**Background**

We run electronics workshops in schools and build our own teaching equipment. We need a small BEAM hobby robot: an analogue, battery-powered machine that reacts to its surroundings without any program. Groups of pupils watch it, adjust it and trace its circuit on an ordinary classroom table.

**Goals**

- It steers toward the brightest infrared source, such as a filament lamp.
- After a clap or a collision it backs away, for a time that can be set from 2 to 10 s.
- It runs at 0.4 m/s or more on a smooth, level table with fresh cells. Pupils can change its speed by hand, without tools.
- Its sensors can be aimed by hand and stay where they are put.
- It runs for 5 hours on household cells at a nominal 6 V, drawing 0.9 W in normal running.
- Pupils can see and probe every part of the control circuit, and a teacher can repair it with a soldering iron.

**Constraints**

- We need 20 a year.
- Ready to run, it fits a storage compartment 110 mm long, 110 mm wide and 90 mm high.
- It weighs no more than 150 g with cells.
- A hand pressing down with 20 N anywhere on the body does no damage.
- It is used indoors, in dry rooms.
- Children handle it, so the cells can be reached only with a tool. A single cell put in backwards must leave the circuit dead. One switch, reachable from above, cuts all power.
- We have an assembly and soldering bench. Our usual suppliers offer machining, circuit boards, castings, wire and sheet-metal work, mouldings, 3D printing, cut soft materials and catalogue components.

## Design

**What 6 V, 5 hours and 150 g leave**

At 0.9 W and 6 V the robot draws 0.15 A, so 5 hours takes 0.75 Ah. Four alkaline cells in series give the voltage. AA cells would last longer, but at about 23 g each they add 46 g over AAA. That takes a robot of about 120 g to 166 g, over the limit. Four AAA cells weigh 4 × 11.5 = 46 g and hold roughly 1 Ah at this drain, so I take those.

The other hard case is the hand. Pressed at the rear, nearly all 20 N lands on the tail. Pressed at a front corner, one drive takes nearly all of it.

**The battery box is the chassis**

Four cells side by side need a box 48 × 63 × 15.5 mm. A separate frame would only repeat the box's top wall and add mass, so the box carries the rest. The circuit board lies on top, the motors hang on the front wall and the tail sits under the rear edge. The board is 54.6 mm long and overhangs the box front by 0.9 mm, which leaves 9.3 mm of the box top bare at the rear for the switch lever.

A mould doesn't pay at 20 a year. Case and cover are printed in PA12 powder, tumbled and painted, with 0.2 mm of play at their fits. Printing also gives the contact channels, the pilot hole and the eight tie holes in one step.

**Driving without gears**

A gearbox would bring the motor's speed down, but it adds parts and fixes the ratio. A bare motor lying flat would roll a 6.5 mm wheel on its full 3.25 mm radius. At the stall torque of 1.1 mN·m that gives 0.34 N.

I stand the motors nearly upright instead, splayed 16° outward, so each wheel touches the table with its rounded lower edge. The rolling radius is then 1.05 + 2.2 × sin 16° = 1.66 mm. The same motor gives 1.1 / 1.66 = 0.66 N at stall, as if it had a 2:1 reduction. Each wheel carries only about 0.33 N, so it slips before that; the gain is spare torque.

The motors are small brushed ones of frame 030, in series, so each gets 3 V and idles at about 4,400 rpm. I estimate the running torque at 0.4 mN·m. Speed falls to 4,400 × (1 − 0.4/1.1) = 2,800 rpm, or 293 rad/s × 1.66 mm = 0.49 m/s.

The wheels are round-ended pencil erasers. The 1.5 mm shaft pierces each one, and the rubber grips it in a 1.2 mm bore.

**Changing speed by hand**

A motor bracket with a clamp screw would need a tool. Mushroom-head tape doesn't. A 44.2 × 13 mm strip goes across the box front, and a 9.5 × 19 mm strip on the flat of each motor snaps into it. Pupils pull a motor off, turn it and press it on again. At 45° the rolling radius is 2.6 mm, 57 % more. The speed gains far less, because the same drag of 0.4 / 1.66 = 0.24 N then asks 0.63 mN·m of the motor: I estimate 0.51 m/s at 45°, 0.42 m/s at 5°, and at most 0.52 m/s, near 35°.

The price is precision. Near 16°, one degree of error changes that wheel's rolling radius by about 2 %, so both motors must be set alike. The front strip also stands 1.1 mm past the flat of the wall at each side and 1.8 mm at the bottom, where the edges round off.

**Three contacts with the table**

The wheels touch about 44 mm apart. The third contact is a plastic bead, 8 mm across, 74 mm behind them. A plain skid would drag all the time; the bead rolls, though it doesn't swivel and scrubs sideways in turns.

It runs on the inward ends of a fork of 1.4 mm spring-hard stainless 301 wire. A 0.6 mm plate of stainless 304 holds the fork, with its sides curled shut round both legs. With 10 N per leg and 4.4 mm from curl to bead, bending is 10 × 4.4 / 0.27 = 163 MPa. The stubs' offset adds twist, about 220 MPa in all, against a tensile strength of about 1,800 MPa. The plate levers on the flat of the box's underside, which ends 4 mm behind the cover screw, so the screw sees 20 × (8 − 4) / 4 = 20 N. It reaches 7.7 mm into the case. At the screw hole the plate bends with 6.5 N × 10 mm / 0.65 mm³ = 100 MPa; 304 yields at about 210 MPa.

Sheet and wire are cut and bent, with no tooling of their own.

**Seeing light and hearing bumps**

A microcontroller would hide the behaviour in code. The control is analogue, with its parts on leads on top of a perforated FR4 board.

- **Light.** Two phototransistors feed the two inputs of an LM386 amplifier. They share 1.9 V from an LED through 4.7 kΩ, and each works into 1 kΩ. One eye alone gives at most 1.9 × 1 / 5.7 = 0.33 V, under the 0.4 V allowed. The output drives the midpoint of the motor string, so the motor opposite the brighter eye runs harder.
- **Sound.** A bump switch can't hear a clap, but a microphone catches both. It triggers a 555 timer, whose relay swaps the ends of the motor string.
- **Time.** With 150 µF, 8.2 kΩ and a 100 kΩ trimmer, the pulse runs from 1.1 × 8.2 kΩ × 150 µF = 1.4 s to 18 s. The range is wide because capacitor and trimmer may both be 20 % low: 100 µF and 10 kΩ would then end at 1.1 × 90 kΩ × 80 µF = 7.9 s.

The sensors sit on stalks of twisted solid copper wire in heat-shrink tube. Soft copper stays as bent, where spring wire would return. It also tires with repeated bending, so each stalk ends in a screw terminal and can be replaced.

**Cells that children can't reach or reverse**

Three tongues at the front and one screw at the rear hold the cover. Inside, plastic lips stand 0.6 mm in front of each plus contact. A cell's cap reaches through them; the flat end of a reversed cell doesn't, and the series circuit stays open. The slide switch, rated 0.5 A, breaks the plus lead. With both motors stalled the robot draws 0.45 A, so there is little to spare. Pupils probe the live board, and a tip that slips could short the cells and make leads and cells hot. So a resettable fuse sits in the plus lead, soldered to the tag of the plus plate. It holds 0.75 A, well above the 0.45 A, and trips at 1.3 A. Fresh cells of about 0.3 Ω each would drive 6 / (4 × 0.3 + 0.2) = 4.3 A through a short. In running, the fuse's 0.2 Ω takes 0.15 × 0.2 = 0.03 V of the 6 V, which costs less than 1 % of the speed. A fault between 0.5 and 1.3 A can still overload the switch. That risk remains until a switch rated above 1.3 A is fitted.

**Wires**

The two battery leads leave through the rear wall, share a sleeve and enter the rear terminal block. Each motor has two leads to the front block on its side, with slack for tilting. Eleven insulated links cross the board.

**Putting it together and servicing it**

1. Contacts and switch go into the case with epoxy, and the fuse and their leads are soldered.
2. The pad and the filled board go on top, and four cable ties pull them down. The ties enter through the box top and leave through its sides, clear of the cells.
3. Cells and cover follow. The fork is sprung onto its bead, the plate is curled shut round it, and the cover screw clamps the tail.
4. The tape, motors and stalks go on last, and their wires into the terminals.

Changing cells takes the tail off too, since they share the screw. Removing the board means cutting four ties, and glued contacts are awkward to replace.

**Check against the brief**

- **Steering to light:** to be tested.
- **Backing away:** the time is met, at 1.4 to 18 s with nominal parts. A timing capacitor and a trimmer both 20 % low still reach 1.1 × 88.2 kΩ × 120 µF = 11.6 s, and a capacitor 20 % high still goes down to 1.1 × 8.2 kΩ × 180 µF = 1.6 s. The trigger is to be tested, since the microphone also hears the motors; a second trimmer sets its threshold.
- **Speed, 0.4 m/s:** to be tested; 0.49 by estimate.
- **Speed changed by hand:** re-tilting the motors needs no tool. The range, 0.42 to 0.52 m/s by estimate, is small and to be tested.
- **Sensors aimed by hand:** met. The heaviest stalk, the microphone's, has 1.5 g on 55 mm and loads its root by 0.8 N·mm at most; its two copper cores yield at about 1.7 N·mm.
- **6 V and 0.9 W:** the voltage is met. The draw is an estimate, to be tested.
- **5 hours:** to be tested. The 5 V relay may stop pulling in before the cells are empty. The NE555 is rated only down to 4.5 V, 1.13 V a cell; if 5 hours take the cells lower, a CMOS timer must replace it.
- **Circuit visible and repairable:** partly met. The parts are in view and can be resoldered, but the relay hides its pins and the solder joints face the pad. Eight test pins beside the relay, each linked under the board to one of its pins, bring those points to the top at the cost of eight free holes. The small capacitors and the LED cover their leads too, but each of those points shows again on a resistor, a chip, a trimmer or a terminal screw. To solder under the board, the teacher must still cut the four ties. Ties that can be reopened must replace them.
- **Compartment:** met, at about 97 wide, 93 long and 77 mm high with the stalks swept forward. Stalks bent straight out won't fit.
- **150 g:** met by estimate, at about 120 g.
- **20 N hand load:** the tail holds by calculation. The tape and the motors are to be tested, because thrust runs up each shaft into the end cap's small bush. So are the wire links, which stand highest after the flexible stalks, nearly 15 mm above the board; any that stay bent must be laid lower. Pressed at a rear corner, the robot tips onto the box's edge, and that load is still to be worked out.
- **Dry rooms:** met; nothing is sealed.
- **Cells behind a tool, one switch:** met, but for the switch's rating, which must rise first.
- **Reversed cell:** met at nominal sizes. A cap 0.8 mm high reaches its stud with only 0.2 mm to spare, no more than printing may err, so each printed case is to be tested with a cell both ways round, and replaced if it fails.
- **20 a year:** met, with no dedicated tooling.

design.py (build123d, millimetres) builds the pieces and their assembly, and ends with product, the parts list, where each made piece names the folder of its shop programs. Its other words: bodies: what moves as one, the first standing still; joins: how the copies of a body hold; joints: a tree, each at 0 in the pose drawn; holds_by: the pair that keeps a setting, or hand, or load; rolls: how it runs on the floor; cables: drawn only; order: each copy with the way it comes from, and how far; show: about six seconds of the product at work; along: threaded on before the wire is fixed; in_place: wound, tied or threaded where it sits; yearly: how many are made in a year; spec: the ratings, loads, sizes and flows of such a product; drives: what moves each axis. Part 1 of 2:

FILE: design.py
"""A light-seeking BEAM robot. It faces -y; its own left is +x."""

import functools
import math

from build123d import *


UP = (Align.CENTER, Align.CENTER, Align.MIN)
DOWN = (Align.CENTER, Align.CENTER, Align.MAX)
SIDES = (1, -1)  # left, right

# Board. The deck is its top face, with the origin in the middle hole of the front row.
GRID = 2.54
COLUMNS = range(-8, 9)
ROWS = range(21)
BOARD_W = 46
BOARD_L = 54.6
BOARD_T = 1.6
BOARD_CORNER = 1.2
BOARD_HOLE = 1.0
BLOCK_HOLE = 1.3  # for the 1.0 pins of 5.08 mm terminal blocks
BOARD_Y = ROWS[-1] * GRID / 2
TIE_HOLE = 2.8
TIE_COLUMN = 8
TIE_ROWS = (6, 12)
LEAD_D = 0.6
LEAD_L = BOARD_T + 0.7  # clipped under the board

# Holes (column, row) of each part, in the order of its pins.
PINS = {
    "J1": [(5, 4), (7, 4)],  # left motor
    "J2": [(-7, 4), (-5, 4)],  # right motor
    "J3": [(6, 8), (6, 10)],  # left eye
    "J4": [(-5, 10), (-5, 8)],  # right eye
    "J5": [(-8, 17), (-6, 17)],  # microphone
    "J6": [(2, 20), (0, 20)],  # battery
    "K1": [(-1, 7), (-1, 4), (-1, 2), (-1, 0), (2, 0), (2, 2), (2, 4), (2, 7)],
    "U1": [(-1, 11), (-1, 10), (-1, 9), (-1, 8), (2, 8), (2, 9), (2, 10), (2, 11)],  # amplifier
    "U2": [(2, 15), (2, 16), (2, 17), (2, 18), (-1, 18), (-1, 17), (-1, 16), (-1, 15)],  # timer
    "Q1": [(2, 12), (2, 13), (2, 14)],  # relay driver
    "Q2": [(7, 17), (7, 16), (7, 15)],  # sound amplifier
    "RV1": [(-3, 12), (-2, 14), (-1, 12)],  # reverse time
    "RV2": [(5, 13), (6, 15), (7, 13)],  # sound threshold
    "C1": [(1, 13), (0, 13)],
    "C2": [(-3, 16), (-3, 15)],
    "C3": [(-7, 20), (-7, 19)],
    "C4": [(-3, 0), (4, 0)],
    "C5": [(-4, 18), (-3, 18)],
    "C6": [(-2, 17), (-2, 18)],  # steadies the timer's thresholds
    "C7": [(4, 9), (4, 10)],  # keeps motor noise off the amplifier's bias
    "D1": [(-2, 7), (-2, 4)],
    "D2": [(-3, 7), (-3, 4)],
    "D3": [(3, 11), (3, 10)],
    "R1": [(7, 12), (4, 12)],
    "R2": [(3, 17), (3, 14)],  # feeds the driver's base
    "R3": [(-4, 12), (-7, 12)],
    "R4": [(6, 17), (6, 20)],
    "R5": [(-7, 13), (-4, 13)],
    "R6": [(5, 19), (5, 16)],
    "R7": [(-2, 20), (-5, 20)],
    "R8": [(4, 8), (4, 7)],  # limits both eyes' current
    "R9": [(-3, 8), (-2, 8)],  # left eye's load
    "R10": [(-3, 9), (-3, 10)],  # right eye's load
}
BLOCKS = ("J1", "J2", "J3", "J4", "J5", "J6")
RESISTORS = ("R1", "R3", "R4", "R5", "R6", "R7")
UPRIGHT_RESISTORS = ("R8", "R9", "R10")
CERAMICS = ("C5", "C6", "C7")
TEST_PINS = [(-4, 6), (-2, 3), (-2, 2), (-2, 0), (3, 0), (3, 2), (3, 4), (3, 7)]  # one for each pin of the relay, in its order

# Jumpers: first hole, the arch on the deck, last hole.
JUMPERS = {
    "A": ((4, 1), [(9.5, 2.2, 5), (7.9, 1.5, 10.2), (4.4, 1.8, 13.1), (0, 3.8, 14), (-3.7, 5.2, 13.2), (-6.8, 6.8, 9.5)], (-3, 3)),
    "B": ((-3, 1), [(-7.6, 2.2, 4.5), (-6.6, 2.1, 9), (-4.2, 2.1, 11.8), (-0.5, 2.9, 12.1), (4.6, 3.8, 12.2), (7.8, 4.3, 10.2), (9.5, 4.9, 5)], (4, 2)),
    "C": ((-7, 6), [(-17.3, 15.5, 5.5), (-15.8, 16.2, 9.3), (-13.4, 17.8, 11.2), (-10, 21.5, 11.8), (-6.6, 24.2, 10.2), (-5, 25.3, 6.5)], (-2, 10)),
    "D": ((-5, 6), [(-11.8, 15.2, 6), (-8.2, 15.2, 10.5), (-3.9, 15.2, 12.7), (2.6, 15.2, 13.2), (8.2, 15.2, 12.8), (12.6, 15.2, 10.8), (15, 15.2, 7)], (6, 6)),
    "E": ((-3, 11), [(-7.3, 27.9, 4.5), (-5.2, 27.5, 7.4), (-1.3, 25.8, 8.3), (4, 24.1, 8.4), (7, 23, 6.7)], (3, 9)),
    "F": ((-2, 9), [(-4.7, 22.3, 5), (-2.2, 20.9, 8.8), (1.7, 20.3, 10.3), (4.6, 20.3, 9.8), (6.7, 20.3, 7)], (3, 8)),
    "G": ((-4, 17), [(-10.6, 43.8, 5.5), (-10.3, 44.4, 10), (-7.5, 44, 12.4), (-1.7, 42.1, 13.2), (3.9, 40.2, 11.1), (7.8, 38.9, 7.3), (9.7, 38.2, 3.9)], (4, 15)),
    "H": ((-4, 19), [(-9.9, 48.3, 6), (-7.8, 48.3, 10.2), (-3.7, 48.6, 11.3), (2.3, 48.4, 11.6), (7, 47.6, 10.8), (9.1, 47.2, 7.7), (9.7, 47.6, 3.6)], (4, 19)),
    "I": ((-2, 19), [(-4.7, 47, 5), (-4.2, 45.9, 8.8), (-2.7, 45.3, 11.4), (0.3, 45.1, 12), (2.7, 45, 10.6), (4.8, 45.1, 7.8), (6.7, 45.4, 4)], (3, 18)),
    "J": ((4, 11), [(10.5, 28.6, 4.2), (12, 29.6, 7.8), (15, 30.1, 9.2), (18.3, 31, 8), (20, 33.6, 4)], (8, 14)),
    "K": ((-5, 15), [(-12.3, 38.5, 3), (-11.7, 40.6, 5), (-11.8, 42.6, 4), (-11.8, 45.5, 4), (-12.1, 47.9, 3)], (-5, 19)),
}
WIRE_D = 1.5  # insulated 24 AWG solid copper
CORE_D = 0.5

# Parts on the board
BLOCK_PITCH = 2 * GRID
BLOCK_L = 10.1
BLOCK_H = 10
BLOCK_FRONT = 3.3
BLOCK_BACK = 3.8
BLOCK_TOP = 4.8
BLOCK_SHOULDER = 6.3
BLOCK_WELL = 3.7
BLOCK_PIN = 1.0
BLOCK_DOVETAIL = (0.5, 0.9)
CAGE_W = 3.7
CAGE_L = 4.4
CAGE_Z = 1.2
CAGE_H = 4.6
PORT_D = 2.6
PORT_Z = 3.3
CLAMP_SCREW = 2.5
CORE_Z = PORT_Z - PORT_D / 2 + CORE_D / 2  # a stripped end lies on the floor of the port
RELAY = (9.8, 19.6, 11)
TEST_PIN = (0.8, 5)
TEST_PIN_COLLAR = (1.3, 0.5)
CHIP = (6.4, 9.2, 3.3)
CHIP_Z = 0.6
TO92_D = 4.7
TO92_H = 4.3
TO92_FLAT = 1.2
TO92_SEATS = {"Q1": (-0.3, -1.6, 2, 11), "Q2": (0.5, 0.7, 0.9, 0)}  # the body's foot beside and above the middle hole, and its lean: each is bent clear of its neighbour
TRIMMER_D = 6.2
TRIMMER_Z = 2.6
TRIMMER_H = 3
ROTOR_D = 6
ROTOR_H = 2.1
TRIMMER_TURN = 105
TRIMMER_SETS = {"RV1": -40, "RV2": 100}  # from the middle of the track
ROTOR_SLOT = (3.8, 1)
RADIAL_D = 6.3
RADIAL_SLIM_D = 5
RADIAL_H = 11.2
RADIAL_Z = 0.7
SKIN = 0.15
VENT_SCORE = 0.2
AXIAL_D = 7.4
AXIAL_L = 16.2
AXIAL_RIM = 0.55
AXIAL_Y = -5.4
AXIAL_Z = 4
SHRINK_WALL = 0.35
SHRINK_GRIP = 0.04
RESISTOR = (2.4, 6)
RESISTOR_WAIST = (0.2, 6)  # depth and radius
DIODE = (2.4, 5)
BODY_Z = 1.4  # axis of resistors and diodes
RAISED_Z = 2.8  # of the one that stands off on its leads
CERAMIC = (3.8, 2, 3.6)
UPRIGHT_RESISTOR = (1.8, 3.2)  # 1/8 W
UPRIGHT_Z = 0.4
HAIRPIN_Z = 4.8
LED_D = 3
LED_Z = 1.4

# Pad between board and box
PAD_W = 47
PAD_L = 52.5
PAD_T = 2
PAD_Y = 26.7

# Battery box for four AAA cells, with its origin in the middle of its top face. It is the chassis, and has the holes for the ties.
# Case and cover are printed in nylon and sealed with black paint, where a box of a large series is moulded in ABS
BOX_W = 48
BOX_L = 63
BOX_H = 15.5
BOX_CORNER = 3
BOX_TOP_EDGE = 1.5
BOX_BOTTOM_EDGE = 2
BOX_FRONT = -1  # on the deck
BOX_Y = BOX_FRONT + BOX_L / 2
BOX_TOP = -BOARD_T - PAD_T
SEAM = 6.2
WALL = 1.2
FRONT_WALL = 1.4
PLAY = 0.2
LIP_T = 1  # inner wall that guides the cover and ties the front wall back
LIP_Z = -13.4
ROOM_W = BOX_W - 2 * (WALL + PLAY + LIP_T)
ROOM_FRONT = FRONT_WALL - BOX_L / 2
ROOM_REAR = BOX_L / 2 - WALL - PLAY - LIP_T
FLOOR_Z = WALL - BOX_H
SIDE_HOLE_Z = -3
CELL_D = 10.3  # IEC LR03 (AAA)
CELL_L = 44.3
CELL_PITCH = 10.8
CELL_Z = -9
CELL_XS = [(k - 1.5) * CELL_PITCH for k in range(4)]
SADDLE_YS = (-21, 9)
GAP_XS = [k * CELL_PITCH for k in (-1, 0, 1)]  # between the cells
DIVIDER_T = 1
DIVIDER_Z = -6.6
SPRING_D = 4
SPRING_WIRE = 0.4
SPRING_L = 4.1  # fitted; 6.8 free
STUD = (3, 0.4)  # meets a cell's plus cap
EYELET_D = 1.6
PLATE_T = 0.4
PLATE_H = 9
PLATE_Z = -7.4
END_PLATE_W = 7.6
LINK_PLATE_W = END_PLATE_W + CELL_PITCH
PLATE_CORNER = 1
TAG = (2.4, 4.2)
GUARD = 1  # the channels' lips stand so far before the plates: a plus cap of 0.8 reaches its stud, a reversed cell doesn't
GUARD_W = 0.8
PLATE_LOW = PLATE_Z - PLATE_H / 2
FRONT_PLATES = ROOM_FRONT + PLATE_T  # the faces that the cells see
REAR_PLATES = FRONT_PLATES + SPRING_L + CELL_L + STUD[1]
BULKHEAD_Y = REAR_PLATES + PLATE_T
BULKHEAD_T = 1.6
TONGUE_W = 2.8  # one in each gap between the cells
TONGUE_T = 1.3
TONGUE_L = 1.4
TONGUE_Z = -13.7
COVER_RIB_L = 44  # behind each tongue
SCREW_D = 2.2  # self-tapping pan head
SCREW_L = 9.5
SCREW_Y = 25.5
SCREW_HOLE = 2.4
SCREW_PILOT = 1.7
BOSS_D = 5.5
SWITCH = (8.5, 3.7, 3.5)
SWITCH_X = -15.5
SWITCH_Y = 25.5
SWITCH_Z = -WALL - SWITCH[2]
SWITCH_TRAVEL = 2
SWITCH_PITCH = 2.5
POCKET_H = 2.6
LEVER = (2, 1.5, 3)
SLIDER = (4.4, 2.6, 1.2)
SLIDER_Z = 1.8
FUSE = (6.9, 3.1)
FUSE_PITCH = 5.1
FUSE_LEAD = (0.5, 9.8)
FUSE_AT = (-7, (BULKHEAD_Y + BULKHEAD_T + ROOM_REAR) / 2, PLATE_LOW - FUSE_LEAD[0] / 2)  # one lead lies under the plus plate's tag
BATTERY_LEAD_D = 1.2
OUTLET_D = 3.2
OUTLET_X = -5
OUTLET_Z = -3.4
BATTERY_SLEEVE_D = 3.7
BATTERY_SLEEVE = [(OUTLET_X + x, BOX_L / 2 + y, z) for x, y, z in ((0.2, 2.6, -2.8), (0.9, 4.3, 0.8), (2, 2.6, 4.8))]

# Cable ties
TIE_W = 2.5
TIE_T = 0.9
TIE_HEAD = (4.7, 4.6, 3.6)
TIE_HEAD_AT = (3.1, 2.6)  # outward from the hole, and above the deck
TIE_LEAN = 40
TIE_BENDS = (1, 1, 1.6, 1.6, 1.6)

# Mushroom-head fastener tape
TAPE_BASE = 0.75
STEM_PITCH = 1.3
STEM_D = 0.55
STEM_H = 0.75
HEAD_D = 1.22
HEAD_H = 0.65
TAPE_PAIR = 2 * (TAPE_BASE + STEM_H)
FRONT_STRIP = (44.2, 13)
FRONT_STRIP_Z = -12.4
MOTOR_STRIP = (9.5, 19)
MOTOR_STRIP_Z = -7.7

# Motors of frame 030, with the origin on the axis at the can's rim and the shaft toward -z
CAN_D = 15.5
CAN_FLATS = 12
CAN_L = 15.7
CAN_T = 0.5
CAN_BOSS = (4.8, 1.3)
NOTCH = 1.7
LANCE_X = (1.2, 3.1)
LANCE_Z = -7.2
LANCE_H = 4.9
TAB_W = 1.6
END_CAP_H = 1.6
END_CAP_PLUG = 2.2
END_CAP_BOSS = (4, 0.8)
END_CAP_VENT = (2.2, 2.2)
SCALLOP_D = 3
SCALLOP_TURN = -28
BUSH_D = 3.2
BUSH_L = 1.6
SHAFT_D = 1.5
SHAFT_TOP = 3.7
SHAFT_END = -25.4
ARMATURE_D = 10.4
ARMATURE_Z = (-12.4, -5.4)
AIR_GAP = 0.25
MAGNET_Z = (-14.2, -3.8)
COMMUTATOR_D = 3
COMMUTATOR_Z = (-3.2, 0.6)
TERMINAL_R = 4.3
TERMINAL_TURN = 45
TERMINAL = (1.4, 0.3)
TERMINAL_Z = (-1.6, 3.9)
MOTOR_X = 16.3
MOTOR_Y = BOX_FRONT - TAPE_PAIR - CAN_FLATS / 2
MOTOR_Z = -6.7
MOTOR_TILT = 16  # the same on both sides
MOTOR_TILTS = (0, 75)  # from upright to nearly flat
MOTOR_PULL = 2  # the heads of the tape part after 1.3
FILM_CAP = (7.3, 10, 4.2)
FILM_CAP_OUT = 1.3
FILM_CAP_LIFT = 22
SOLDER_R = 1.3
WHEEL_D = 6.5
WHEEL_L = 7.9
WHEEL_EDGE = 2.2
WHEEL_BORE = 1.2  # the shaft pierces the eraser as it is pushed on, and the rubber grips it by 0.3
WHEEL_BORE_L = 6.3
WHEEL_TOP = -19.4
TILT = math.radians(MOTOR_TILT)
DECK_Z = -MOTOR_Z + (WHEEL_L - WHEEL_EDGE - WHEEL_TOP) * math.cos(TILT) + (WHEEL_D / 2 - WHEEL_EDGE) * math.sin(TILT) + WHEEL_EDGE

# Motor leads on the deck: the run inside the sleeve, then one loose left-hand twist round the other lead, up to the stripped end.
LEAD_SLEEVE_D = 2.7
MOTOR_LEADS = {
    "left front": (
        [(20.2, -13.8, -1.2), (20.4, -12.6, 2), (19.6, -9.8, 4.7), (19.2, -6.8, 5.4), (19.3, -4.9, 5.6)],
        [(19.2, -3.5, 6.5), (18.1, -3, 7.4), (16.5, -2.7, 7.2), (15.3, -2.2, 5.6), (15.2, -0.9, 4), (15.9, 0.9, 3.3), (16.8, 2.5, 3.2), (17.8, 3.9, 3), (18.6, 5.6, 2.6)],
    ),
    "left rear": (
        [(13.9, -7.4, -1.8), (17, -5.9, -0.8), (20.7, -5.2, 1.9), (22.5, -6.4, 5.6)],
        [(22.1, -7, 7), (20.6, -7.1, 7.7), (18.7, -6.6, 7.7), (17.6, -4.6, 6.6), (17.5, -2.6, 5.6), (17.2, -0.6, 5.4), (16.1, 1.1, 5.2), (14.6, 2, 4.6), (13.4, 2.9, 3.8), (12.6, 4.5, 3.3), (12.5, 6, 3)],
    ),
    "right front": (
        [(-11, -13, -0.5), (-13.2, -11.7, 3), (-16.2, -9.2, 4.8), (-18.5, -5.8, 5.7)],
        [(-18.9, -4, 6), (-18.5, -2.4, 6.2), (-18, -1.2, 5.9), (-17.3, -0.3, 5), (-16.7, 0.5, 4.5), (-16.3, 1.6, 4.3), (-16.5, 3.3, 4.5), (-16.7, 4.6, 4.1), (-16.9, 5.9, 3.3)],
    ),
    "right rear": (
        [(-17, -5.9, -0.2), (-15.5, -5.7, 2.4), (-14.6, -5.9, 5.4), (-15.5, -5.9, 8.8)],
        [(-16.5, -5.3, 9.4), (-17.4, -4.3, 8.5), (-17.2, -3.9, 6.9), (-16.6, -3.3, 5.6), (-16.1, -2.1, 5.6), (-16.1, -0.6, 6.1), (-17, 1.1, 6.3), (-17.9, 2.2, 4.9), (-17.7, 2.9, 3.2), (-16.9, 3.7, 2.3), (-15.7, 4.8, 2), (-14.3, 6, 2.2)],
    ),
}

# Stalks on the deck: the middle line from the sleeve's root to the sensor's back, and the way the sensor looks.
STALKS = {
    "left": ([(22.3, 22.2, 2.3), (27, 22.2, 2.4), (33, 22.6, 3.5), (39.7, 20.4, 5.6), (43.7, 15.8, 8), (46.7, 10.1, 9.8), (50.3, -0.2, 12.2)], (0.25, -0.9, 0.33)),
    "right": ([(-19.8, 22.4, 2.4), (-24, 22.2, 2.4), (-29.4, 20.8, 2.5), (-34.5, 18.4, 4.6), (-37.9, 14.5, 8.1), (-38.9, 9.4, 10.3), (-40.1, 3.5, 12.4), (-39.6, -2.4, 14.7), (-38.3, -16, 19.7)], (0.06, -0.95, 0.31)),
    "microphone": ([(-17.8, 36.5, 5), (-17.8, 36.2, 10), (-17, 36.1, 15.4), (-16.4, 36.7, 19.5), (-14.8, 38.3, 23.6), (-13.6, 41, 27), (-12.5, 43.6, 31), (-11.6, 43.9, 35.2), (-10.7, 41.8, 38.1), (-8.3, 33.8, 38.9)], (0.29, -0.96, -0.03)),
}
# Rows along each stalk: distance from the root, the wires' twist in degrees, and the sleeve's half width across and beside the pair.
STALK_ROWS = {
    "left": [(0, 0, 2.7, 2), (11, 0, 2.8, 2.15), (33, 345, 2.8, 2.15)],
    "right": [(0, 0, 2.7, 2), (3, 0, 2.6, 1.9), (8, -45, 2.5, 1.9), (14, -230, 2.55, 1.9), (20.5, -410, 2.5, 1.8), (27.5, -580, 2.9, 2.1), (37.5, -755, 3.25, 2.4), (47, -900, 3.1, 2.4)],
    "microphone": [(0, 0, 2.7, 2), (11, 0, 2.5, 1.9), (35.5, 360, 2.5, 1.9)],
}
STALK_BLOCKS = {"left": "J3", "right": "J4", "microphone": "J5"}
STALK_MOUTHS = {"left": 6, "right": 6, "microphone": 5}
STALK_FLARES = {"left": 11, "right": 11, "microphone": 5}
STALK_STEPS = {"left": 1.8, "right": 1.3, "microphone": 1.8}
WIRE_STEP = 1.2
STRIPPED = (5.5, 3.4)  # bare at the block and at the sensor
STALK_WALL = 0.5
STALK_BEND = 40  # to each side
SENSOR_LEAD_L = 4.5
SENSOR_LEAD_D = 0.5
EYE_D = 5
EYE_L = 8.6
EYE_FLANGE = (5.7, 1)
EYE_FRAME_H = 3.8
MIC_D = 9.7
MIC_H = 6.7
MIC_CLOTH = 8.9

# Tail, with its origin at the cover screw on the underside of the box
TAIL_W = 15.9
TAIL_T = 0.6
TAIL_LIP_Y = BOX_L / 2 - SCREW_Y
TAIL_LIP_H = 4
TAIL_LIP_R = 0.8
HANDLE_D = 1.4
HANDLE_BEND = 2 * HANDLE_D
HANDLE_LEG_X = TAIL_W / 2 - TAIL_T - HANDLE_D / 2
HANDLE_Z = -TAIL_T - HANDLE_D / 2
HANDLE_FRONT_Y = -13
HANDLE_KNEE_Y = 6.2
HANDLE_TIP_X = 1  # the two stub axles end inside the bead
CURL_YS = (-10, 3.6)  # from the handle's front bends to its knees
CURL_R = HANDLE_D / 2
CURL_ANGLE = 270
BEAD_D = 8
BEAD_W = 7
BEAD_CROWN = 5
BEAD_BORE = 1.6
BEAD_FACE_D = BEAD_D - 2 * (BEAD_CROWN - math.sqrt(BEAD_CROWN**2 - (BEAD_W / 2) ** 2))
BEAD_Y = 8
BEAD_Z = BEAD_D / 2 - (DECK_Z + BOX_TOP - BOX_H)

DECK = Pos(0, 0, DECK_Z)
BOX = DECK * Pos(0, BOX_Y, BOX_TOP)
TAIL = BOX * Pos(0, SCREW_Y, -BOX_H)
MOTOR_SEATS = [Pos(side * MOTOR_X, MOTOR_Y, MOTOR_Z) * Rot(0, -side * MOTOR_TILT, 0) for side in SIDES]
MOTORS = [DECK * seat for seat in MOTOR_SEATS]
TIE_SPOTS = [(side * TIE_COLUMN * GRID, row * GRID) for side in SIDES for row in TIE_ROWS]


def hole(column, row):
    return Vector(column * GRID, row * GRID, 0)


def seat(ref):
    """A part's place on the deck: amid its holes, with x from its first pin toward its last."""
    spots = [hole(*pin) for pin in PINS[ref]]
    middle = Vector(*[(min(values) + max(values)) / 2 for values in zip(*spots)])
    return Plane(middle, x_dir=spots[-1] - spots[0], z_dir=(0, 0, 1)).location


def point(place, *xyz):
    return (place * Pos(*xyz)).position


def own_holes(ref):
    return [point(seat(ref).inverse(), hole(*pin)) for pin in PINS[ref]]


def rod(path, d, bore=0):
    """A wire or tube along a path."""
    with BuildPart() as swept:
        with BuildSketch(Plane(path @ 0, z_dir=path % 0)):
            Circle(d / 2)
            if bore:
                Circle(bore / 2, mode=Mode.SUBTRACT)
        sweep(path=path)
    return swept.part


def bent(corners, radius):
    with BuildLine() as line:
        FilletPolyline(*corners, radius=radius)
    return line.wire()


def legs(ref, top):
    """A part's straight leads, from that height down through the board."""
    with BuildPart() as leads:
        with Locations(*[spot + (0, 0, top) for spot in own_holes(ref)]):
            Cylinder(LEAD_D / 2, top + LEAD_L, align=DOWN)
    return leads.part


# Battery box


def box_outside():
    with BuildPart() as outside:
        with BuildSketch():
            RectangleRounded(BOX_W, BOX_L, BOX_CORNER)
        extrude(amount=-BOX_H)
        fillet(outside.edges().group_by(Axis.Z)[-1], BOX_TOP_EDGE)
        fillet(outside.edges().group_by(Axis.Z)[0], BOX_BOTTOM_EDGE)
    return outside.part


def plate_places():
    """Middle x, middle y and width of the three link plates, then of the two end plates."""
    front, rear = FRONT_PLATES - PLATE_T / 2, REAR_PLATES + PLATE_T / 2
    links = [(-CELL_PITCH, front, LINK_PLATE_W), (0, rear, LINK_PLATE_W), (CELL_PITCH, front, LINK_PLATE_W)]
    return links + [(CELL_XS[0], rear, END_PLATE_W), (CELL_XS[-1], rear, END_PLATE_W)]


def plate_place(x, y):
    """In the box: a plate's z points to the rear, and its y to the cover."""
    return Pos(x, y - PLATE_T / 2, PLATE_Z) * Rot(-90, 0, 0)


def make_battery_case():
    behind = (Align.CENTER, Align.MIN, Align.MAX)
    with BuildPart() as case:
        add(box_outside())
        with Locations((0, ROOM_FRONT, -SEAM)):
            Box(BOX_W, BOX_L, BOX_H, align=behind, mode=Mode.SUBTRACT)
        with BuildSketch(Plane.XY.offset(-SEAM)):  # inner wall
            with Locations((0, ROOM_FRONT)):
                Rectangle(ROOM_W + 2 * LIP_T, ROOM_REAR + LIP_T - ROOM_FRONT, align=(Align.CENTER, Align.MIN))
            fillet(vertices().group_by(Axis.Y)[-1], BOX_CORNER - WALL - PLAY)
        extrude(amount=SEAM + LIP_Z)
        with Locations((0, ROOM_FRONT, -WALL)):
            Box(ROOM_W, ROOM_REAR - ROOM_FRONT, BOX_H, align=behind, mode=Mode.SUBTRACT)
        with Locations((0, BULKHEAD_Y, -WALL)):  # bulkhead
            Box(ROOM_W, BULKHEAD_T, -WALL - FLOOR_Z - PLAY, align=behind)
        for y in SADDLE_YS:  # saddles for the cells
            with BuildSketch(Plane.XZ.offset(-y)):
                with Locations((0, -WALL)):
                    Rectangle(ROOM_W, SEAM - WALL, align=(Align.CENTER, Align.MAX))
                with Locations(*[(x, CELL_Z) for x in CELL_XS]):
                    Circle(CELL_PITCH / 2 - 0.05, mode=Mode.SUBTRACT)
            extrude(amount=WALL / 2, both=True)
        with Locations(*[(x, ROOM_FRONT, -WALL) for x in GAP_XS]):  # dividers from the front wall to the bulkhead
            Box(DIVIDER_T, BULKHEAD_Y - ROOM_FRONT, -WALL - DIVIDER_Z, align=behind)
        with Locations((0, ROOM_FRONT, -WALL), (0, REAR_PLATES - GUARD, -WALL)):  # channels that hold both edges of each plate over its whole height
            Box(ROOM_W, PLATE_T + GUARD, -WALL - PLATE_LOW, align=behind)
        for x, y, width in plate_places():
            inward = -math.copysign(1, y)
            with Locations((x, y + inward * PLAY / 2, PLATE_Z + PLATE_H / 2)):
                Box(width + 2 * PLAY, PLATE_T + PLAY, BOX_H, align=DOWN, mode=Mode.SUBTRACT)
            with Locations(*[(x + across, y + inward * GUARD / 2, DIVIDER_Z) for across in contact_xs(width)]):
                Box(END_PLATE_W - 2 * GUARD_W, PLATE_T + GUARD, BOX_H, align=DOWN, mode=Mode.SUBTRACT)
        with Locations((0, SCREW_Y, -WALL)):  # screw boss
            Cylinder(BOSS_D / 2, -WALL - FLOOR_Z, align=DOWN)
        with Locations((0, SCREW_Y, FLOOR_Z)):
            Cylinder(SCREW_PILOT / 2, SCREW_L, align=UP, mode=Mode.SUBTRACT)
        with Locations((SWITCH_X, SWITCH_Y, -WALL)):  # pocket and slot for the switch
            Box(SWITCH[0] + 2 * (PLAY + LIP_T), SWITCH[1] + 2 * (PLAY + LIP_T), POCKET_H, align=DOWN)
            Box(SWITCH[0] + 2 * PLAY, SWITCH[1] + 2 * PLAY, POCKET_H, align=DOWN, mode=Mode.SUBTRACT)
            Box(LEVER[0] + SWITCH_TRAVEL + 1, LEVER[1] + 1, WALL, align=UP, mode=Mode.SUBTRACT)
        with Locations(*[(x, BULKHEAD_Y, PLATE_LOW + PLATE_T) for x in (CELL_XS[0], CELL_XS[-1])]):  # notches for the end plates' tags
            Box(TAG[0] + 2 * PLAY, BULKHEAD_T, BOX_H, align=behind, mode=Mode.SUBTRACT)
        with BuildSketch(Plane.XZ.offset(-ROOM_REAR)):  # outlet for the leads
            with Locations((OUTLET_X, OUTLET_Z)):
                Circle(OUTLET_D / 2)
        extrude(amount=-BOX_CORNER, mode=Mode.SUBTRACT)
        with Locations(*[(x, -BOX_L / 2, TONGUE_Z + TONGUE_T / 2) for x in GAP_XS]):  # slots for the cover's tongues
            Box(TONGUE_W + 2 * PLAY, 2 * FRONT_WALL, TONGUE_T + 2 * PLAY, mode=Mode.SUBTRACT)
        for x, y in TIE_SPOTS:  # each tie goes in at the top and out at the side
            with Locations((x, y - BOX_Y, 0)):
                Cylinder(TIE_HOLE / 2, WALL, align=DOWN, mode=Mode.SUBTRACT)
            with Locations((math.copysign(BOX_W / 2, x), y - BOX_Y, SIDE_HOLE_Z)):
                Cylinder(TIE_HOLE / 2, BOX_W - ROOM_W, rotation=(0, 90, 0), mode=Mode.SUBTRACT)
    return case.part


def make_battery_cover():
    front = ROOM_FRONT + PLAY
    with BuildPart() as cover:
        add(box_outside())
        split(bisect_by=Plane.XY.offset(-SEAM - PLAY), keep=Keep.BOTTOM)
        split(bisect_by=Plane.XZ.offset(-front), keep=Keep.BOTTOM)
        with BuildSketch(Plane.XY.offset(FLOOR_Z)):
            with Locations((0, -BOX_CORNER)):
                RectangleRounded(BOX_W - 2 * WALL, BOX_L - 2 * WALL + 2 * BOX_CORNER, BOX_CORNER - WALL)
        room = extrude(amount=BOX_H, mode=Mode.PRIVATE)
        add(room.fillet(BOX_BOTTOM_EDGE - WALL, room.edges().group_by(Axis.Z)[0]), mode=Mode.SUBTRACT)
        with Locations(*[(x, front, FLOOR_Z) for x in GAP_XS]):  # ribs that carry the cells' weight to the tongues
            Box(TONGUE_W, COVER_RIB_L, TONGUE_Z + TONGUE_T - FLOOR_Z, align=(Align.CENTER, Align.MIN, Align.MIN))
        with Locations(*[(x, front, TONGUE_Z) for x in GAP_XS]):  # tongues
            Box(TONGUE_W, TONGUE_L, TONGUE_T, align=(Align.CENTER, Align.MAX, Align.MIN))
        with Locations((0, SCREW_Y, FLOOR_Z)):
            Cylinder(SCREW_HOLE / 2, WALL, align=DOWN, mode=Mode.SUBTRACT)
    return cover.part


def contact_xs(width):
    """Where the cells meet a plate of that width."""
    return sorted({side * (width - END_PLATE_W) / 2 for side in SIDES})


def contact_plate(width):
    with BuildPart() as plate:
        with BuildSketch():
            RectangleRounded(width, PLATE_H, PLATE_CORNER)
            with Locations(*[(x, PLATE_Z - CELL_Z) for x in contact_xs(width)]):
                Circle(EYELET_D / 2, mode=Mode.SUBTRACT)
        extrude(amount=PLATE_T)
    return plate.part


def make_link_plate():
    return contact_plate(LINK_PLATE_W)


def make_end_plate():
    """Its tag passes the bulkhead and takes the lead"""
    with BuildPart() as plate:
        add(contact_plate(END_PLATE_W))
        with Locations((0, PLATE_H / 2, PLATE_T)):
            Box(TAG[0], PLATE_T, TAG[1], align=(Align.CENTER, Align.MAX, Align.MIN))
    return plate.part


def make_cell_spring():
    """An eyelet rivets its end coil to the plate"""
    with BuildPart() as spring:
        Cylinder(SPRING_D / 2, SPRING_L, align=UP)
        with Locations((0, 0, SPRING_WIRE)):
            Cylinder(SPRING_D / 2 - SPRING_WIRE, SPRING_L, align=UP, mode=Mode.SUBTRACT)
        Cylinder(EYELET_D / 2, PLATE_T, align=DOWN)
    return spring.part


def make_cell_stud():
    """Riveted to its plate like the spring"""
    with BuildPart() as stud:
        Cylinder(STUD[0] / 2, STUD[1], align=UP)
        Cylinder(EYELET_D / 2, PLATE_T, align=DOWN)
    return stud.part


def make_cell():
    with BuildPart() as cell:
        Cylinder(CELL_D / 2, CELL_L - 1.2, align=UP)
        fillet(cell.edges().filter_by(GeomType.CIRCLE), 0.5)
        Cylinder(1.85, CELL_L, align=UP)
    return cell.part


def make_switch_body():
    with BuildPart() as body:
        Box(*SWITCH, align=UP)
        with Locations((0, 0, SWITCH[2])):
            Box(LEVER[0] + SWITCH_TRAVEL + 0.2, LEVER[1] + 0.2, 1, align=DOWN, mode=Mode.SUBTRACT)
        with Locations((0, 0, SLIDER_Z - 0.05)):  # room for the slider under the frame
            Box(SLIDER[0] + SWITCH_TRAVEL + 0.2, SLIDER[1] + 0.2, SLIDER[2] + 0.1, align=UP, mode=Mode.SUBTRACT)
        with GridLocations(SWITCH_PITCH, 1, 3, 1):
            Box(0.6, 0.4, 3.2, align=DOWN)
    return body.part


def make_switch_lever():
    with BuildPart() as lever:
        with Locations((SWITCH_TRAVEL / 2, 0, SLIDER_Z)):  # inboard is off
            Box(*SLIDER, align=UP)
            Box(LEVER[0], LEVER[1], SWITCH[2] - SLIDER_Z + LEVER[2], align=UP)
    return lever.part


def make_fuse():
    """A flat disc with both leads toward -x"""
    d, thick = FUSE
    with BuildPart() as fuse:
        Cylinder(d / 2, thick)
        fillet(fuse.edges().filter_by(GeomType.CIRCLE), 0.8)
        with Locations(*[(0, side * FUSE_PITCH / 2, 0) for side in SIDES]):
            Cylinder(FUSE_LEAD[0] / 2, FUSE_LEAD[1], rotation=(0, -90, 0), align=UP)
    return fuse.part


def make_battery_lead_sleeve():
    """Over both leads behind the box"""
    return rod(Edge.make_spline([Vector(p) for p in BATTERY_SLEEVE]), BATTERY_SLEEVE_D, BATTERY_SLEEVE_D - 2 * SHRINK_WALL)


def make_cover_screw():
    with BuildPart() as screw:
        with BuildSketch(Plane.XZ):
            Polygon((0, -SCREW_L), (0.2, -SCREW_L), (SCREW_D / 2, 1.8 - SCREW_L), (SCREW_D / 2, 0), (2.1, 0), (2.1, 1.1), (1.4, 1.8), (0, 1.8), align=None)
        revolve(axis=Axis.Z)
        with Locations((0, 0, 1.8)):
            Box(2.2, 0.5, 1, align=DOWN, mode=Mode.SUBTRACT)
            Box(0.5, 2.2, 1, align=DOWN, mode=Mode.SUBTRACT)
    return screw.part


# Board, pad and ties


def make_board():
    ties = [(side * TIE_COLUMN, row) for side in SIDES for row in TIE_ROWS]
    block_pins = [pin for ref in BLOCKS for pin in PINS[ref]]
    with BuildPart() as board:
        with BuildSketch():
            with Locations((0, BOARD_Y)):
                Rectangle(BOARD_W, BOARD_L)
            chamfer(vertices(), BOARD_CORNER)
            with Locations(*[hole(c, r) for c in COLUMNS for r in ROWS if (c, r) not in ties + block_pins]):
                Circle(BOARD_HOLE / 2, mode=Mode.SUBTRACT)
            with Locations(*[hole(*pin) for pin in block_pins]):
                Circle(BLOCK_HOLE / 2, mode=Mode.SUBTRACT)
            with Locations(*TIE_SPOTS):
                Circle(TIE_HOLE / 2, mode=Mode.SUBTRACT)
        extrude(amount=BOARD_T)
    return board.part


def make_pad():
    with BuildPart() as pad:
        with BuildSketch():
            with Locations((0, PAD_Y)):
                RectangleRounded(PAD_W, PAD_L, PLATE_CORNER)
            with Locations(*TIE_SPOTS):
                Circle(TIE_HOLE / 2, mode=Mode.SUBTRACT)
        extrude(amount=PAD_T)
    return pad.part


def make_cable_tie():
    """Closed round the edge of board and box; the origin is the board's hole, and +x is outward."""
    head = Pos(TIE_HEAD_AT[0], 0, TIE_HEAD_AT[1]) * Rot(0, TIE_LEAN, 0)
    low, out = BOX_TOP + SIDE_HOLE_Z, BOX_W / 2 - TIE_COLUMN * GRID + 1.9
    tail, root = point(head, 0, 0, TIE_HEAD[2] / 4), point(head, TIE_HEAD[0] / 2 - TIE_T, 0, TIE_T - TIE_HEAD[2] / 2)
    lean = math.tan(math.radians(TIE_LEAN))
    corners = [tail, point(head, 0, 0, 0.3 - TIE_HEAD[2] / 2), (0, 0, TIE_T), (0, 0, low), (out, 0, low), (out, 0, root.Z - (out - root.X) * lean), root]
    path = bent(corners, TIE_BENDS)
    with BuildPart() as tie:
        with Locations(head):
            Box(*TIE_HEAD)
            fillet(tie.edges(), 0.6)
            with Locations((0, 0, TIE_HEAD[2] / 2)):  # slot, with the pawl beside the clipped tail
                Box(2.8, TIE_W + 0.4, TIE_HEAD[2] / 2, align=DOWN, mode=Mode.SUBTRACT)
                with Locations((-0.8, 0, 0)):
                    Box(0.6, TIE_W - 0.4, TIE_HEAD[2] / 2, align=DOWN)
        with BuildSketch(Plane(path @ 0, x_dir=(0, 1, 0), z_dir=path % 0)):
            Rectangle(TIE_W, TIE_T)
        sweep(path=path)
    return tie.part


# Parts on the board, each with its origin on the deck amid its holes


def make_block_housing():
    """The wires enter from -y."""
    with BuildPart() as housing:
        with BuildSketch(Plane.YZ):
            Polygon((-BLOCK_FRONT, 0), (BLOCK_BACK, 0), (BLOCK_BACK, BLOCK_SHOULDER), (BLOCK_TOP / 2, BLOCK_H), (-BLOCK_TOP / 2, BLOCK_H), (-BLOCK_FRONT + 0.2, BLOCK_SHOULDER), (-BLOCK_FRONT, BLOCK_SHOULDER), align=None)
        extrude(amount=BLOCK_L / 2, both=True)
        with GridLocations(BLOCK_PITCH, 1, 2, 1):
            with Locations((0, CAGE_L / 2, CAGE_Z)):
                Box(CAGE_W, BLOCK_FRONT + CAGE_L, CAGE_H, align=(Align.CENTER, Align.MAX, Align.MIN), mode=Mode.SUBTRACT)
            with Locations((0, 0, CAGE_Z + CAGE_H)):
                Cylinder(BLOCK_WELL / 2, BLOCK_H, align=UP, mode=Mode.SUBTRACT)
            Cylinder(BLOCK_PIN / 2 + 0.05, CAGE_Z, align=UP, mode=Mode.SUBTRACT)
            with Locations((0, BLOCK_BACK, BLOCK_SHOULDER + 0.8)):  # probe slot
                Box(0.7, BLOCK_BACK, 2, mode=Mode.SUBTRACT)
        with Locations((0, 0, BLOCK_H)):  # slit between the poles
            Box(0.6, BLOCK_WELL, 2, align=DOWN, mode=Mode.SUBTRACT)
        for side, mode in ((1, Mode.SUBTRACT), (-1, Mode.ADD)):  # groove and rib for ganging
            with BuildSketch(Plane((side * BLOCK_L / 2, BLOCK_TOP / 2, 0), x_dir=(0, -1, 0), z_dir=(0, 0, 1))):
                Trapezoid(BLOCK_DOVETAIL[1], BLOCK_DOVETAIL[0], 70, align=(Align.CENTER, Align.MAX))
            extrude(amount=BLOCK_SHOULDER, mode=mode)
    return housing.part


def make_block_clamps():
    with BuildPart() as clamps:
        with GridLocations(BLOCK_PITCH, 1, 2, 1):
            with Locations((0, 0, CAGE_Z)):
                Box(CAGE_W, CAGE_L, CAGE_H, align=UP)
                Cylinder(BLOCK_PIN / 2, CAGE_Z + LEAD_L, align=DOWN)
            with Locations((0, 0, PORT_Z)):
                Cylinder(PORT_D / 2, CAGE_L, rotation=(90, 0, 0), mode=Mode.SUBTRACT)
                Cylinder(CLAMP_SCREW / 2, CAGE_H, align=UP, mode=Mode.SUBTRACT)
            with Locations((0, 0, CORE_Z + CORE_D / 2)):
                Cylinder(CLAMP_SCREW / 2, CAGE_H, align=UP, mode=Mode.SUBTRACT)
            with Locations(Location((0, -CAGE_L / 2 - 0.3, PORT_Z + 1.6), (25, 0, 0))):  # wire guard
                Box(CAGE_W - 0.8, 0.3, 1.8)
    return clamps.part


def make_block_screws():
    tip, head = CORE_Z + CORE_D / 2, CAGE_Z + CAGE_H
    with BuildPart() as screws:
        with GridLocations(BLOCK_PITCH, 1, 2, 1):
            with Locations((0, 0, tip)):
                Cylinder(CLAMP_SCREW / 2, head - tip + 0.2, align=UP)
            with Locations((0, 0, head + 0.2)):
                Cylinder(BLOCK_WELL / 2 - 0.15, 1.3, align=UP)
            with Locations((0, 0, head + 1.5)):
                Box(BLOCK_WELL, 0.6, 0.6, align=DOWN, mode=Mode.SUBTRACT)
    return screws.part


def make_relay():
    with BuildPart() as relay:
        Box(*RELAY, align=UP)
        fillet(relay.edges().filter_by(Axis.Z) + relay.edges().group_by(Axis.Z)[-1], 0.3)
        with Locations((0, 0.5, RELAY[2])):
            Cylinder(0.7, 0.3, align=DOWN, mode=Mode.SUBTRACT)
            Cylinder(0.2, 0.3, align=DOWN)
        add(legs("K1", 0))
    return relay.part


def make_test_pin():
    """Its collar rests on the board"""
    with BuildPart() as pin:
        Cylinder(TEST_PIN[0] / 2, TEST_PIN[1], align=UP)
        Cylinder(TEST_PIN[0] / 2, LEAD_L, align=DOWN)
        Cylinder(TEST_PIN_COLLAR[0] / 2, TEST_PIN_COLLAR[1], align=UP)
    return pin.part


def make_chip():
    """DIP-8."""
    middle = CHIP_Z + CHIP[2] / 2
    with BuildPart() as chip:
        with Locations((0, 0, CHIP_Z)):
            Box(*CHIP, align=UP)
        chamfer(chip.edges().group_by(Axis.Z)[-1], 0.3)
        with Locations((0, CHIP[1] / 2, CHIP_Z + CHIP[2])):
            Cylinder(0.8, 0.5, align=DOWN, mode=Mode.SUBTRACT)
        with GridLocations(1, GRID, 1, 4):
            with Locations((0, 0, middle)):
                Box(3 * GRID + 0.25, 1.3, 0.25, align=DOWN)
        with GridLocations(3 * GRID, GRID, 2, 4):
            Box(0.25, 1.3, middle, align=UP)
            Box(0.25, 0.5, LEAD_L, align=DOWN)
    return chip.part


def transistor(ref):
    """TO-92, with its flat toward -y and its outer legs spread to the grid."""
    *foot, lean = TO92_SEATS[ref]
    body = Pos(*foot) * Rot(lean, 0, 0)
    with BuildPart() as part:
        with BuildSketch(Plane(body)):
            Circle(TO92_D / 2)
            with Locations((0, -TO92_FLAT)):
                Rectangle(TO92_D, TO92_D, align=(Align.CENTER, Align.MAX), mode=Mode.SUBTRACT)
        extrude(amount=TO92_H)
        with Locations(body * Pos(0, TO92_D / 2, TO92_H / 2)):  # ejector dimple
            Cylinder(0.7, 0.7, rotation=(90, 0, 0), mode=Mode.SUBTRACT)
        for k, spot in enumerate(own_holes(ref), -1):
            root = [point(body, k * GRID / 2, 0, z) for z in (0.6, -0.3)]
            add(rod(bent([*root, spot + (0, 0, 0.3), spot - (0, 0, LEAD_L)], 0.4), LEAD_D))
    return part.part


def make_driver_transistor():
    return transistor("Q1")


def make_sound_transistor():
    return transistor("Q2")


def make_trimmer_base():
    with BuildPart() as base:
        with BuildSketch(Plane.XY.offset(TRIMMER_Z)):
            Circle(TRIMMER_D / 2)
            Rectangle(TRIMMER_D, TRIMMER_D / 2, align=(Align.CENTER, Align.MAX))
        extrude(amount=TRIMMER_H)
        with Locations((0, 0, TRIMMER_Z + TRIMMER_H)):
            Cylinder(1.03, TRIMMER_H - 0.5, align=DOWN, mode=Mode.SUBTRACT)
        add(legs("RV1", TRIMMER_Z))
    return base.part


def make_trimmer_rotor():
    with BuildPart() as rotor:
        with Locations((0, 0, TRIMMER_Z + TRIMMER_H)):
            Cylinder(ROTOR_D / 2, ROTOR_H, align=UP)
            Cylinder(1, TRIMMER_H - 0.6, align=DOWN)
            with Locations((0, ROTOR_D / 2, 0)):  # flat that shows the setting
                Box(ROTOR_D, 1.2, ROTOR_H, align=UP, mode=Mode.SUBTRACT)
        with Locations((0, 0, TRIMMER_Z + TRIMMER_H + ROTOR_H)):
            Box(*ROTOR_SLOT, ROTOR_H, align=DOWN, mode=Mode.SUBTRACT)
            Cone(0.6, 1.4, 1, align=DOWN, mode=Mode.SUBTRACT)
        with BuildSketch(Plane.YZ.offset(-ROTOR_SLOT[1] / 3)):  # tapered cross slot
            with Locations((0, TRIMMER_Z + TRIMMER_H + ROTOR_H)):
                Polygon((-ROTOR_SLOT[0] / 2, 0), (0, -ROTOR_H), (ROTOR_SLOT[0] / 2, 0), align=None)
        extrude(amount=2 * ROTOR_SLOT[1] / 3, mode=Mode.SUBTRACT)
    return rotor.part


def radial_body(d, inset):
    """A can with the groove that holds its bung."""
    with BuildPart() as body:
        with Locations((0, 0, RADIAL_Z + inset)):
            Cylinder(d / 2 - inset, RADIAL_H - 2 * inset, align=UP)
        fillet(body.edges().filter_by(GeomType.CIRCLE), 0.7 - inset)
        with Locations((0, 0, RADIAL_Z + 2)):
            Torus(d / 2 + 0.4, 0.7 + inset, mode=Mode.SUBTRACT)
    return body.part


def radial_can(d, vented):
    with BuildPart() as can:
        add(radial_body(d, SKIN))
        if vented:  # scored cross in the top
            with Locations((0, 0, RADIAL_Z + RADIAL_H - SKIN)):
                with PolarLocations(0, 2, 15, 180):
                    Box(d - 2, VENT_SCORE, VENT_SCORE, align=DOWN, mode=Mode.SUBTRACT)
        add(legs("C1", RADIAL_Z + SKIN))
    return can.part


def radial_sleeve(d):
    with BuildPart() as sleeve:
        add(radial_body(d, 0))
        add(radial_body(d, SKIN), mode=Mode.SUBTRACT)
        Cylinder(d / 2 - 0.85, RADIAL_Z + RADIAL_H, align=UP, mode=Mode.SUBTRACT)
    return sleeve.part


def make_capacitor_can():
    return radial_can(RADIAL_D, vented=True)


def make_capacitor_sleeve():
    return radial_sleeve(RADIAL_D)


def make_slim_capacitor_can():
    return radial_can(RADIAL_SLIM_D, vented=False)


def make_slim_capacitor_sleeve():
    return radial_sleeve(RADIAL_SLIM_D)


def axial_body(more):
    """A can along x with a raised rim at each end."""
    r, half = AXIAL_D / 2 + more, AXIAL_L / 2 + more
    with BuildPart() as body:
        with BuildSketch(Plane((0, AXIAL_Y, AXIAL_Z))):
            with BuildLine():
                Line((0, r), (half - 4, r))
                Spline((half - 4, r), (half - 2.5, r + AXIAL_RIM), (half - 1.1, r + AXIAL_RIM / 2), (half, r - 0.3), tangents=((1, 0), (0.6, -1)))
                Polyline((half, r - 0.3), (half, 0), (0, 0), (0, r))
            make_face()
            mirror(about=Plane.YZ)
        revolve(axis=Axis((0, AXIAL_Y, AXIAL_Z), (1, 0, 0)))
    return body.part


def make_axial_capacitor():
    return axial_body(0)


def make_axial_capacitor_leads():
    with BuildPart() as leads:
        for spot in own_holes("C4"):
            end = math.copysign(AXIAL_L / 2, spot.X)
            with Locations((end, AXIAL_Y, AXIAL_Z)):
                Cylinder(1.6, 0.3, rotation=(0, math.copysign(90, end), 0), align=UP)
            add(rod(bent([(end, AXIAL_Y, AXIAL_Z), (spot.X, AXIAL_Y, AXIAL_Z), (spot.X, 0, AXIAL_Z / 3), (spot.X, 0, -LEAD_L)], 0.5), LEAD_D))
    return leads.part


def make_axial_capacitor_sleeve():
    with BuildPart() as sleeve:
        add(axial_body(SHRINK_WALL))
        add(axial_body(0), mode=Mode.SUBTRACT)
        with Locations((0, AXIAL_Y, AXIAL_Z)):
            Cylinder(AXIAL_D / 2 - 0.6, 2 * AXIAL_L, rotation=(0, 90, 0), mode=Mode.SUBTRACT)
    return sleeve.part


def lying_part(d, length, z=BODY_Z):
    """A round body on two leads, three holes apart."""
    span = 1.5 * GRID
    with BuildPart() as part:
        with Locations((0, 0, z)):
            Cylinder(d / 2, length, rotation=(0, 90, 0))
        fillet(part.edges().filter_by(GeomType.CIRCLE), 0.5)
        add(rod(bent([(-span, 0, -LEAD_L), (-span, 0, z), (span, 0, z), (span, 0, -LEAD_L)], 0.6), LEAD_D))
    return part.part


def resistor_at(z):
    """Waisted between its two end caps."""
    (d, length), (depth, radius) = RESISTOR, RESISTOR_WAIST
    with BuildPart() as resistor:
        add(lying_part(d, length, z))
        with BuildSketch(Plane.XY.offset(z)):
            with Locations((0, d / 2 - depth + radius)):
                Circle(radius)
            Rectangle(length, d + depth, mode=Mode.INTERSECT)
        revolve(axis=Axis((0, 0, z), (1, 0, 0)), mode=Mode.SUBTRACT)
    return resistor.part


def make_resistor():
    return resistor_at(BODY_Z)


def make_base_resistor():
    return resistor_at(RAISED_Z)


def make_diode():
    return lying_part(*DIODE)

def make_ceramic_capacitor():
    with BuildPart() as capacitor:
        with Locations((0, 0, CHIP_Z)):
            Box(*CERAMIC, align=UP)
        fillet(capacitor.edges(), 0.9)
        add(legs("C5", CERAMIC[2] / 2))
    return capacitor.part


def make_upright_resistor():
    """It stands on its first hole, and its upper lead is bent down to the next"""
    d, length = UPRIGHT_RESISTOR
    first, second = own_holes("R8")
    with BuildPart() as resistor:
        with Locations(first + (0, 0, UPRIGHT_Z)):
            Cylinder(d / 2, length, align=UP)
        fillet(resistor.edges().filter_by(GeomType.CIRCLE), 0.4)
        add(rod(bent([spot + (0, 0, z) for spot, z in ((first, -LEAD_L), (first, HAIRPIN_Z), (second, HAIRPIN_Z), (second, -LEAD_L))], 1), LEAD_D))
    return resistor.part


def lens(d, length, flange, z=0):
    with BuildPart() as dome:
        with Locations((0, 0, z)):
            Cylinder(flange[0] / 2, flange[1], align=UP)
            Cylinder(d / 2, length - d / 2, align=UP)
        with Locations((0, 0, z + length - d / 2)):
            Sphere(d / 2)
    return dome.part


def make_led():
    with BuildPart() as led:
        add(lens(LED_D, 5.2, (3.8, 1), LED_Z))
        add(legs("D3", LED_Z))
    return led.part


def make_jumper(name):
    first, arch, last = JUMPERS[name]
    ends = [hole(*first), hole(*last)]
    with BuildPart() as jumper:
        add(rod(Edge.make_spline([ends[0], *map(Vector, arch), ends[1]], [Vector(0, 0, 1), Vector(0, 0, -1)], scale=False), WIRE_D))
        with Locations(*ends):
            Cylinder(CORE_D / 2, LEAD_L, align=DOWN)
    return jumper.part


# Fastener tape: the backing lies on z = 0, the stems point to +z, and y is the robot's up.


def tape(outline, stems):
    with BuildPart() as stem:
        with BuildSketch(Plane.XZ):
            with BuildLine():
                Polyline((0, STEM_H + HEAD_H), (0, 0), (STEM_D / 2, 0), (STEM_D / 2, STEM_H), (HEAD_D / 2, STEM_H))
                RadiusArc((0, STEM_H + HEAD_H), (HEAD_D / 2, STEM_H), HEAD_H + 0.1)
            make_face()
        revolve(axis=Axis.Z)
    with BuildPart() as strip:
        extrude(outline, TAPE_BASE)
        with Locations(*[(x, y, TAPE_BASE) for x, y in stems]):
            add(stem.part)
    return strip.part


def make_front_strip():
    across, high = (round(size / STEM_PITCH) for size in FRONT_STRIP)
    with BuildSketch() as outline:
        Rectangle(*FRONT_STRIP)
    return tape(outline.sketch, [((i - (across - 1) / 2) * STEM_PITCH, (j - (high - 1) / 2) * STEM_PITCH) for i in range(across) for j in range(high)])


def motor_strip(side):
    middle = point(MOTOR_SEATS[SIDES.index(side)], 0, 0, MOTOR_STRIP_Z)
    frame = Pos(-middle.X, middle.Z - FRONT_STRIP_Z) * Rot(0, 0, -side * MOTOR_TILT)
    grid = [(i * STEM_PITCH, j * STEM_PITCH) for i in range(-24, 25) for j in range(-12, 9)]
    on_strip = lambda spot: all(abs(v) < (size - STEM_D) / 2 - 0.05 for v, size in zip(point(frame.inverse(), *spot), MOTOR_STRIP))
    with BuildSketch() as outline:
        with Locations(frame):
            Rectangle(*MOTOR_STRIP)
    return tape(outline.sketch, filter(on_strip, grid))


def make_left_motor_strip():
    return motor_strip(1)


def make_right_motor_strip():
    return motor_strip(-1)


# Motor and wheel


def can_outline(inset, z):
    with BuildSketch(Plane.XY.offset(z)) as outline:
        Circle(CAN_D / 2 - inset)
        Rectangle(CAN_D, CAN_FLATS - 2 * inset, mode=Mode.INTERSECT)
        fillet(outline.vertices().filter_by(lambda v: abs(v.Y) > 1), 1.2 - inset)
    return outline.sketch


def make_motor_can():
    flat = CAN_FLATS / 2
    with BuildPart() as can:
        extrude(can_outline(0, 0), -CAN_L)
        fillet(can.edges().group_by(Axis.Z)[0], 0.9)
        with Locations((0, 0, -CAN_L)):
            Cylinder(CAN_BOSS[0] / 2, CAN_BOSS[1], align=DOWN)
        extrude(can_outline(CAN_T, 0), CAN_T - CAN_L, mode=Mode.SUBTRACT)
        Cylinder(BUSH_D / 2, CAN_L + CAN_BOSS[1], align=DOWN, mode=Mode.SUBTRACT)
        Box(NOTCH, CAN_D, NOTCH, align=DOWN, mode=Mode.SUBTRACT)
        for side in SIDES:
            with Locations((side * sum(LANCE_X) / 2, -flat, LANCE_Z)):  # lanced stops for the magnets
                Box(LANCE_X[1] - LANCE_X[0], 2 * CAN_T, LANCE_H, mode=Mode.SUBTRACT)
            with BuildSketch(Plane.XY.offset(LANCE_Z)):
                root, tip = side * LANCE_X[0], side * (LANCE_X[1] - 0.4)
                Polygon(*[(root, -flat), (tip, 0.6 - flat), (tip, 0.6 + CAN_T - flat), (root, CAN_T - flat)][::side], align=None)
            extrude(amount=LANCE_H / 2, both=True)
            with Locations(*[(side * CAN_D / 2, way * (TAB_W + 1) / 2, 0) for way in SIDES]):  # tab, staked over the end cap
                Box(2, 1, NOTCH, align=DOWN, mode=Mode.SUBTRACT)
            with Locations((side * (CAN_D / 2 - 0.9), 0, 0)):
                Box(1.2, TAB_W, CAN_T, align=DOWN)
            with Locations((side * (CAN_D / 2 + 0.7), 0, 1.4 - CAN_L)):  # dimple under the magnet
                Sphere(1, rotation=(90, 0, 0), mode=Mode.SUBTRACT)
    return can.part


def terminal_blanks():
    with BuildPart() as terminals:
        with Locations(Rot(0, 0, TERMINAL_TURN)):
            with Locations(*[(0, side * TERMINAL_R, TERMINAL_Z[0]) for side in SIDES]):
                Box(*TERMINAL, TERMINAL_Z[1] - TERMINAL_Z[0], align=UP)
    return terminals.part


def make_motor_end_cap():
    with BuildPart() as cap:
        extrude(can_outline(0.15, 0), END_CAP_H)
        fillet(cap.edges().group_by(Axis.Z)[-1], 0.4)
        extrude(can_outline(CAN_T, 0), -END_CAP_PLUG)
        Box(NOTCH - 0.1, CAN_FLATS - 0.2, NOTCH - 0.3, align=DOWN)
        with Locations((0, 0, END_CAP_H)):
            Cylinder(END_CAP_BOSS[0] / 2, END_CAP_BOSS[1], align=UP)
        with BuildSketch(Plane.XY.offset(-CAN_T)):  # recesses for the tabs
            with GridLocations(CAN_D, 1, 2, 1):
                RectangleRounded(4.4, TAB_W + 1.4, 1)
        extrude(amount=END_CAP_H + CAN_T, mode=Mode.SUBTRACT)
        with BuildSketch():  # scallops in the rim, and the vent
            with PolarLocations(CAN_D / 2 + 0.6, 2, SCALLOP_TURN):
                Circle(SCALLOP_D / 2)
            with Locations(END_CAP_VENT):
                Rectangle(1.5, 0.7, rotation=-TERMINAL_TURN)
        extrude(amount=END_CAP_H, mode=Mode.SUBTRACT)
        with Locations((0, 0, COMMUTATOR_Z[1] + 0.1)):  # brush chamber
            Cylinder(TERMINAL_R + 0.4, END_CAP_PLUG + END_CAP_H, align=DOWN, mode=Mode.SUBTRACT)
            Cylinder(BUSH_D / 2, BUSH_L - 0.3, align=UP, mode=Mode.SUBTRACT)
        Cylinder(SHAFT_D / 2 + 0.15, SHAFT_TOP, align=UP, mode=Mode.SUBTRACT)
        add(terminal_blanks(), mode=Mode.SUBTRACT)
    return cap.part


def make_motor_brushes():
    """Two terminals, each with a leaf that lies on the commutator"""
    with BuildPart() as brushes:
        add(terminal_blanks())
        with Locations(*[Rot(0, 0, TERMINAL_TURN + turn) for turn in (0, 180)]):
            with Locations((0, TERMINAL_R, TERMINAL_Z[0])):
                Box(COMMUTATOR_D / 2 + 0.15, 0.15, 1.2, align=(Align.MIN, Align.MAX, Align.MIN))
            with Locations((COMMUTATOR_D / 2, TERMINAL_R, TERMINAL_Z[0])):
                Box(0.15, TERMINAL_R + 0.8, 1.2, align=(Align.MIN, Align.MAX, Align.MIN))
    return brushes.part


def make_motor_magnets():
    with BuildPart() as magnets:
        extrude(can_outline(CAN_T, MAGNET_Z[0]), MAGNET_Z[1] - MAGNET_Z[0])
        Cylinder(ARMATURE_D / 2 + AIR_GAP, CAN_L, align=DOWN, mode=Mode.SUBTRACT)
        Box(2 * LANCE_X[1], CAN_D, CAN_L, align=DOWN, mode=Mode.SUBTRACT)
    return magnets.part


def make_motor_bushes():
    with BuildPart() as bushes:
        with Locations((0, 0, -CAN_L - CAN_BOSS[1])):
            Cylinder(BUSH_D / 2, BUSH_L, align=UP)
        with Locations((0, 0, COMMUTATOR_Z[1] + 0.1)):
            Cylinder(BUSH_D / 2, BUSH_L - 0.3, align=UP)
        Cylinder(SHAFT_D / 2 + 0.02, 3 * CAN_L, mode=Mode.SUBTRACT)
    return bushes.part


def make_motor_armature():
    """Shaft, three-pole stack and thrust collar"""
    with BuildPart() as armature:
        with Locations((0, 0, SHAFT_END)):
            Cylinder(SHAFT_D / 2, SHAFT_TOP - SHAFT_END, align=UP)
        chamfer(armature.edges().filter_by(GeomType.CIRCLE), 0.2)
        with BuildSketch(Plane.XY.offset(ARMATURE_Z[0])):
            Circle(ARMATURE_D / 2)
            Circle(ARMATURE_D / 2 - 0.9, mode=Mode.SUBTRACT)
            with PolarLocations(ARMATURE_D / 2, 3, 60):
                Rectangle(3, 1.4, mode=Mode.SUBTRACT)
            Circle(1.6)
            with PolarLocations(ARMATURE_D / 4, 3):
                Rectangle(ARMATURE_D / 2 - 1, 1.6)
        extrude(amount=ARMATURE_Z[1] - ARMATURE_Z[0])
        with Locations((0, 0, BUSH_L + 0.1 - CAN_L - CAN_BOSS[1])):
            Cylinder(1.3, 1, align=UP)
    return armature.part
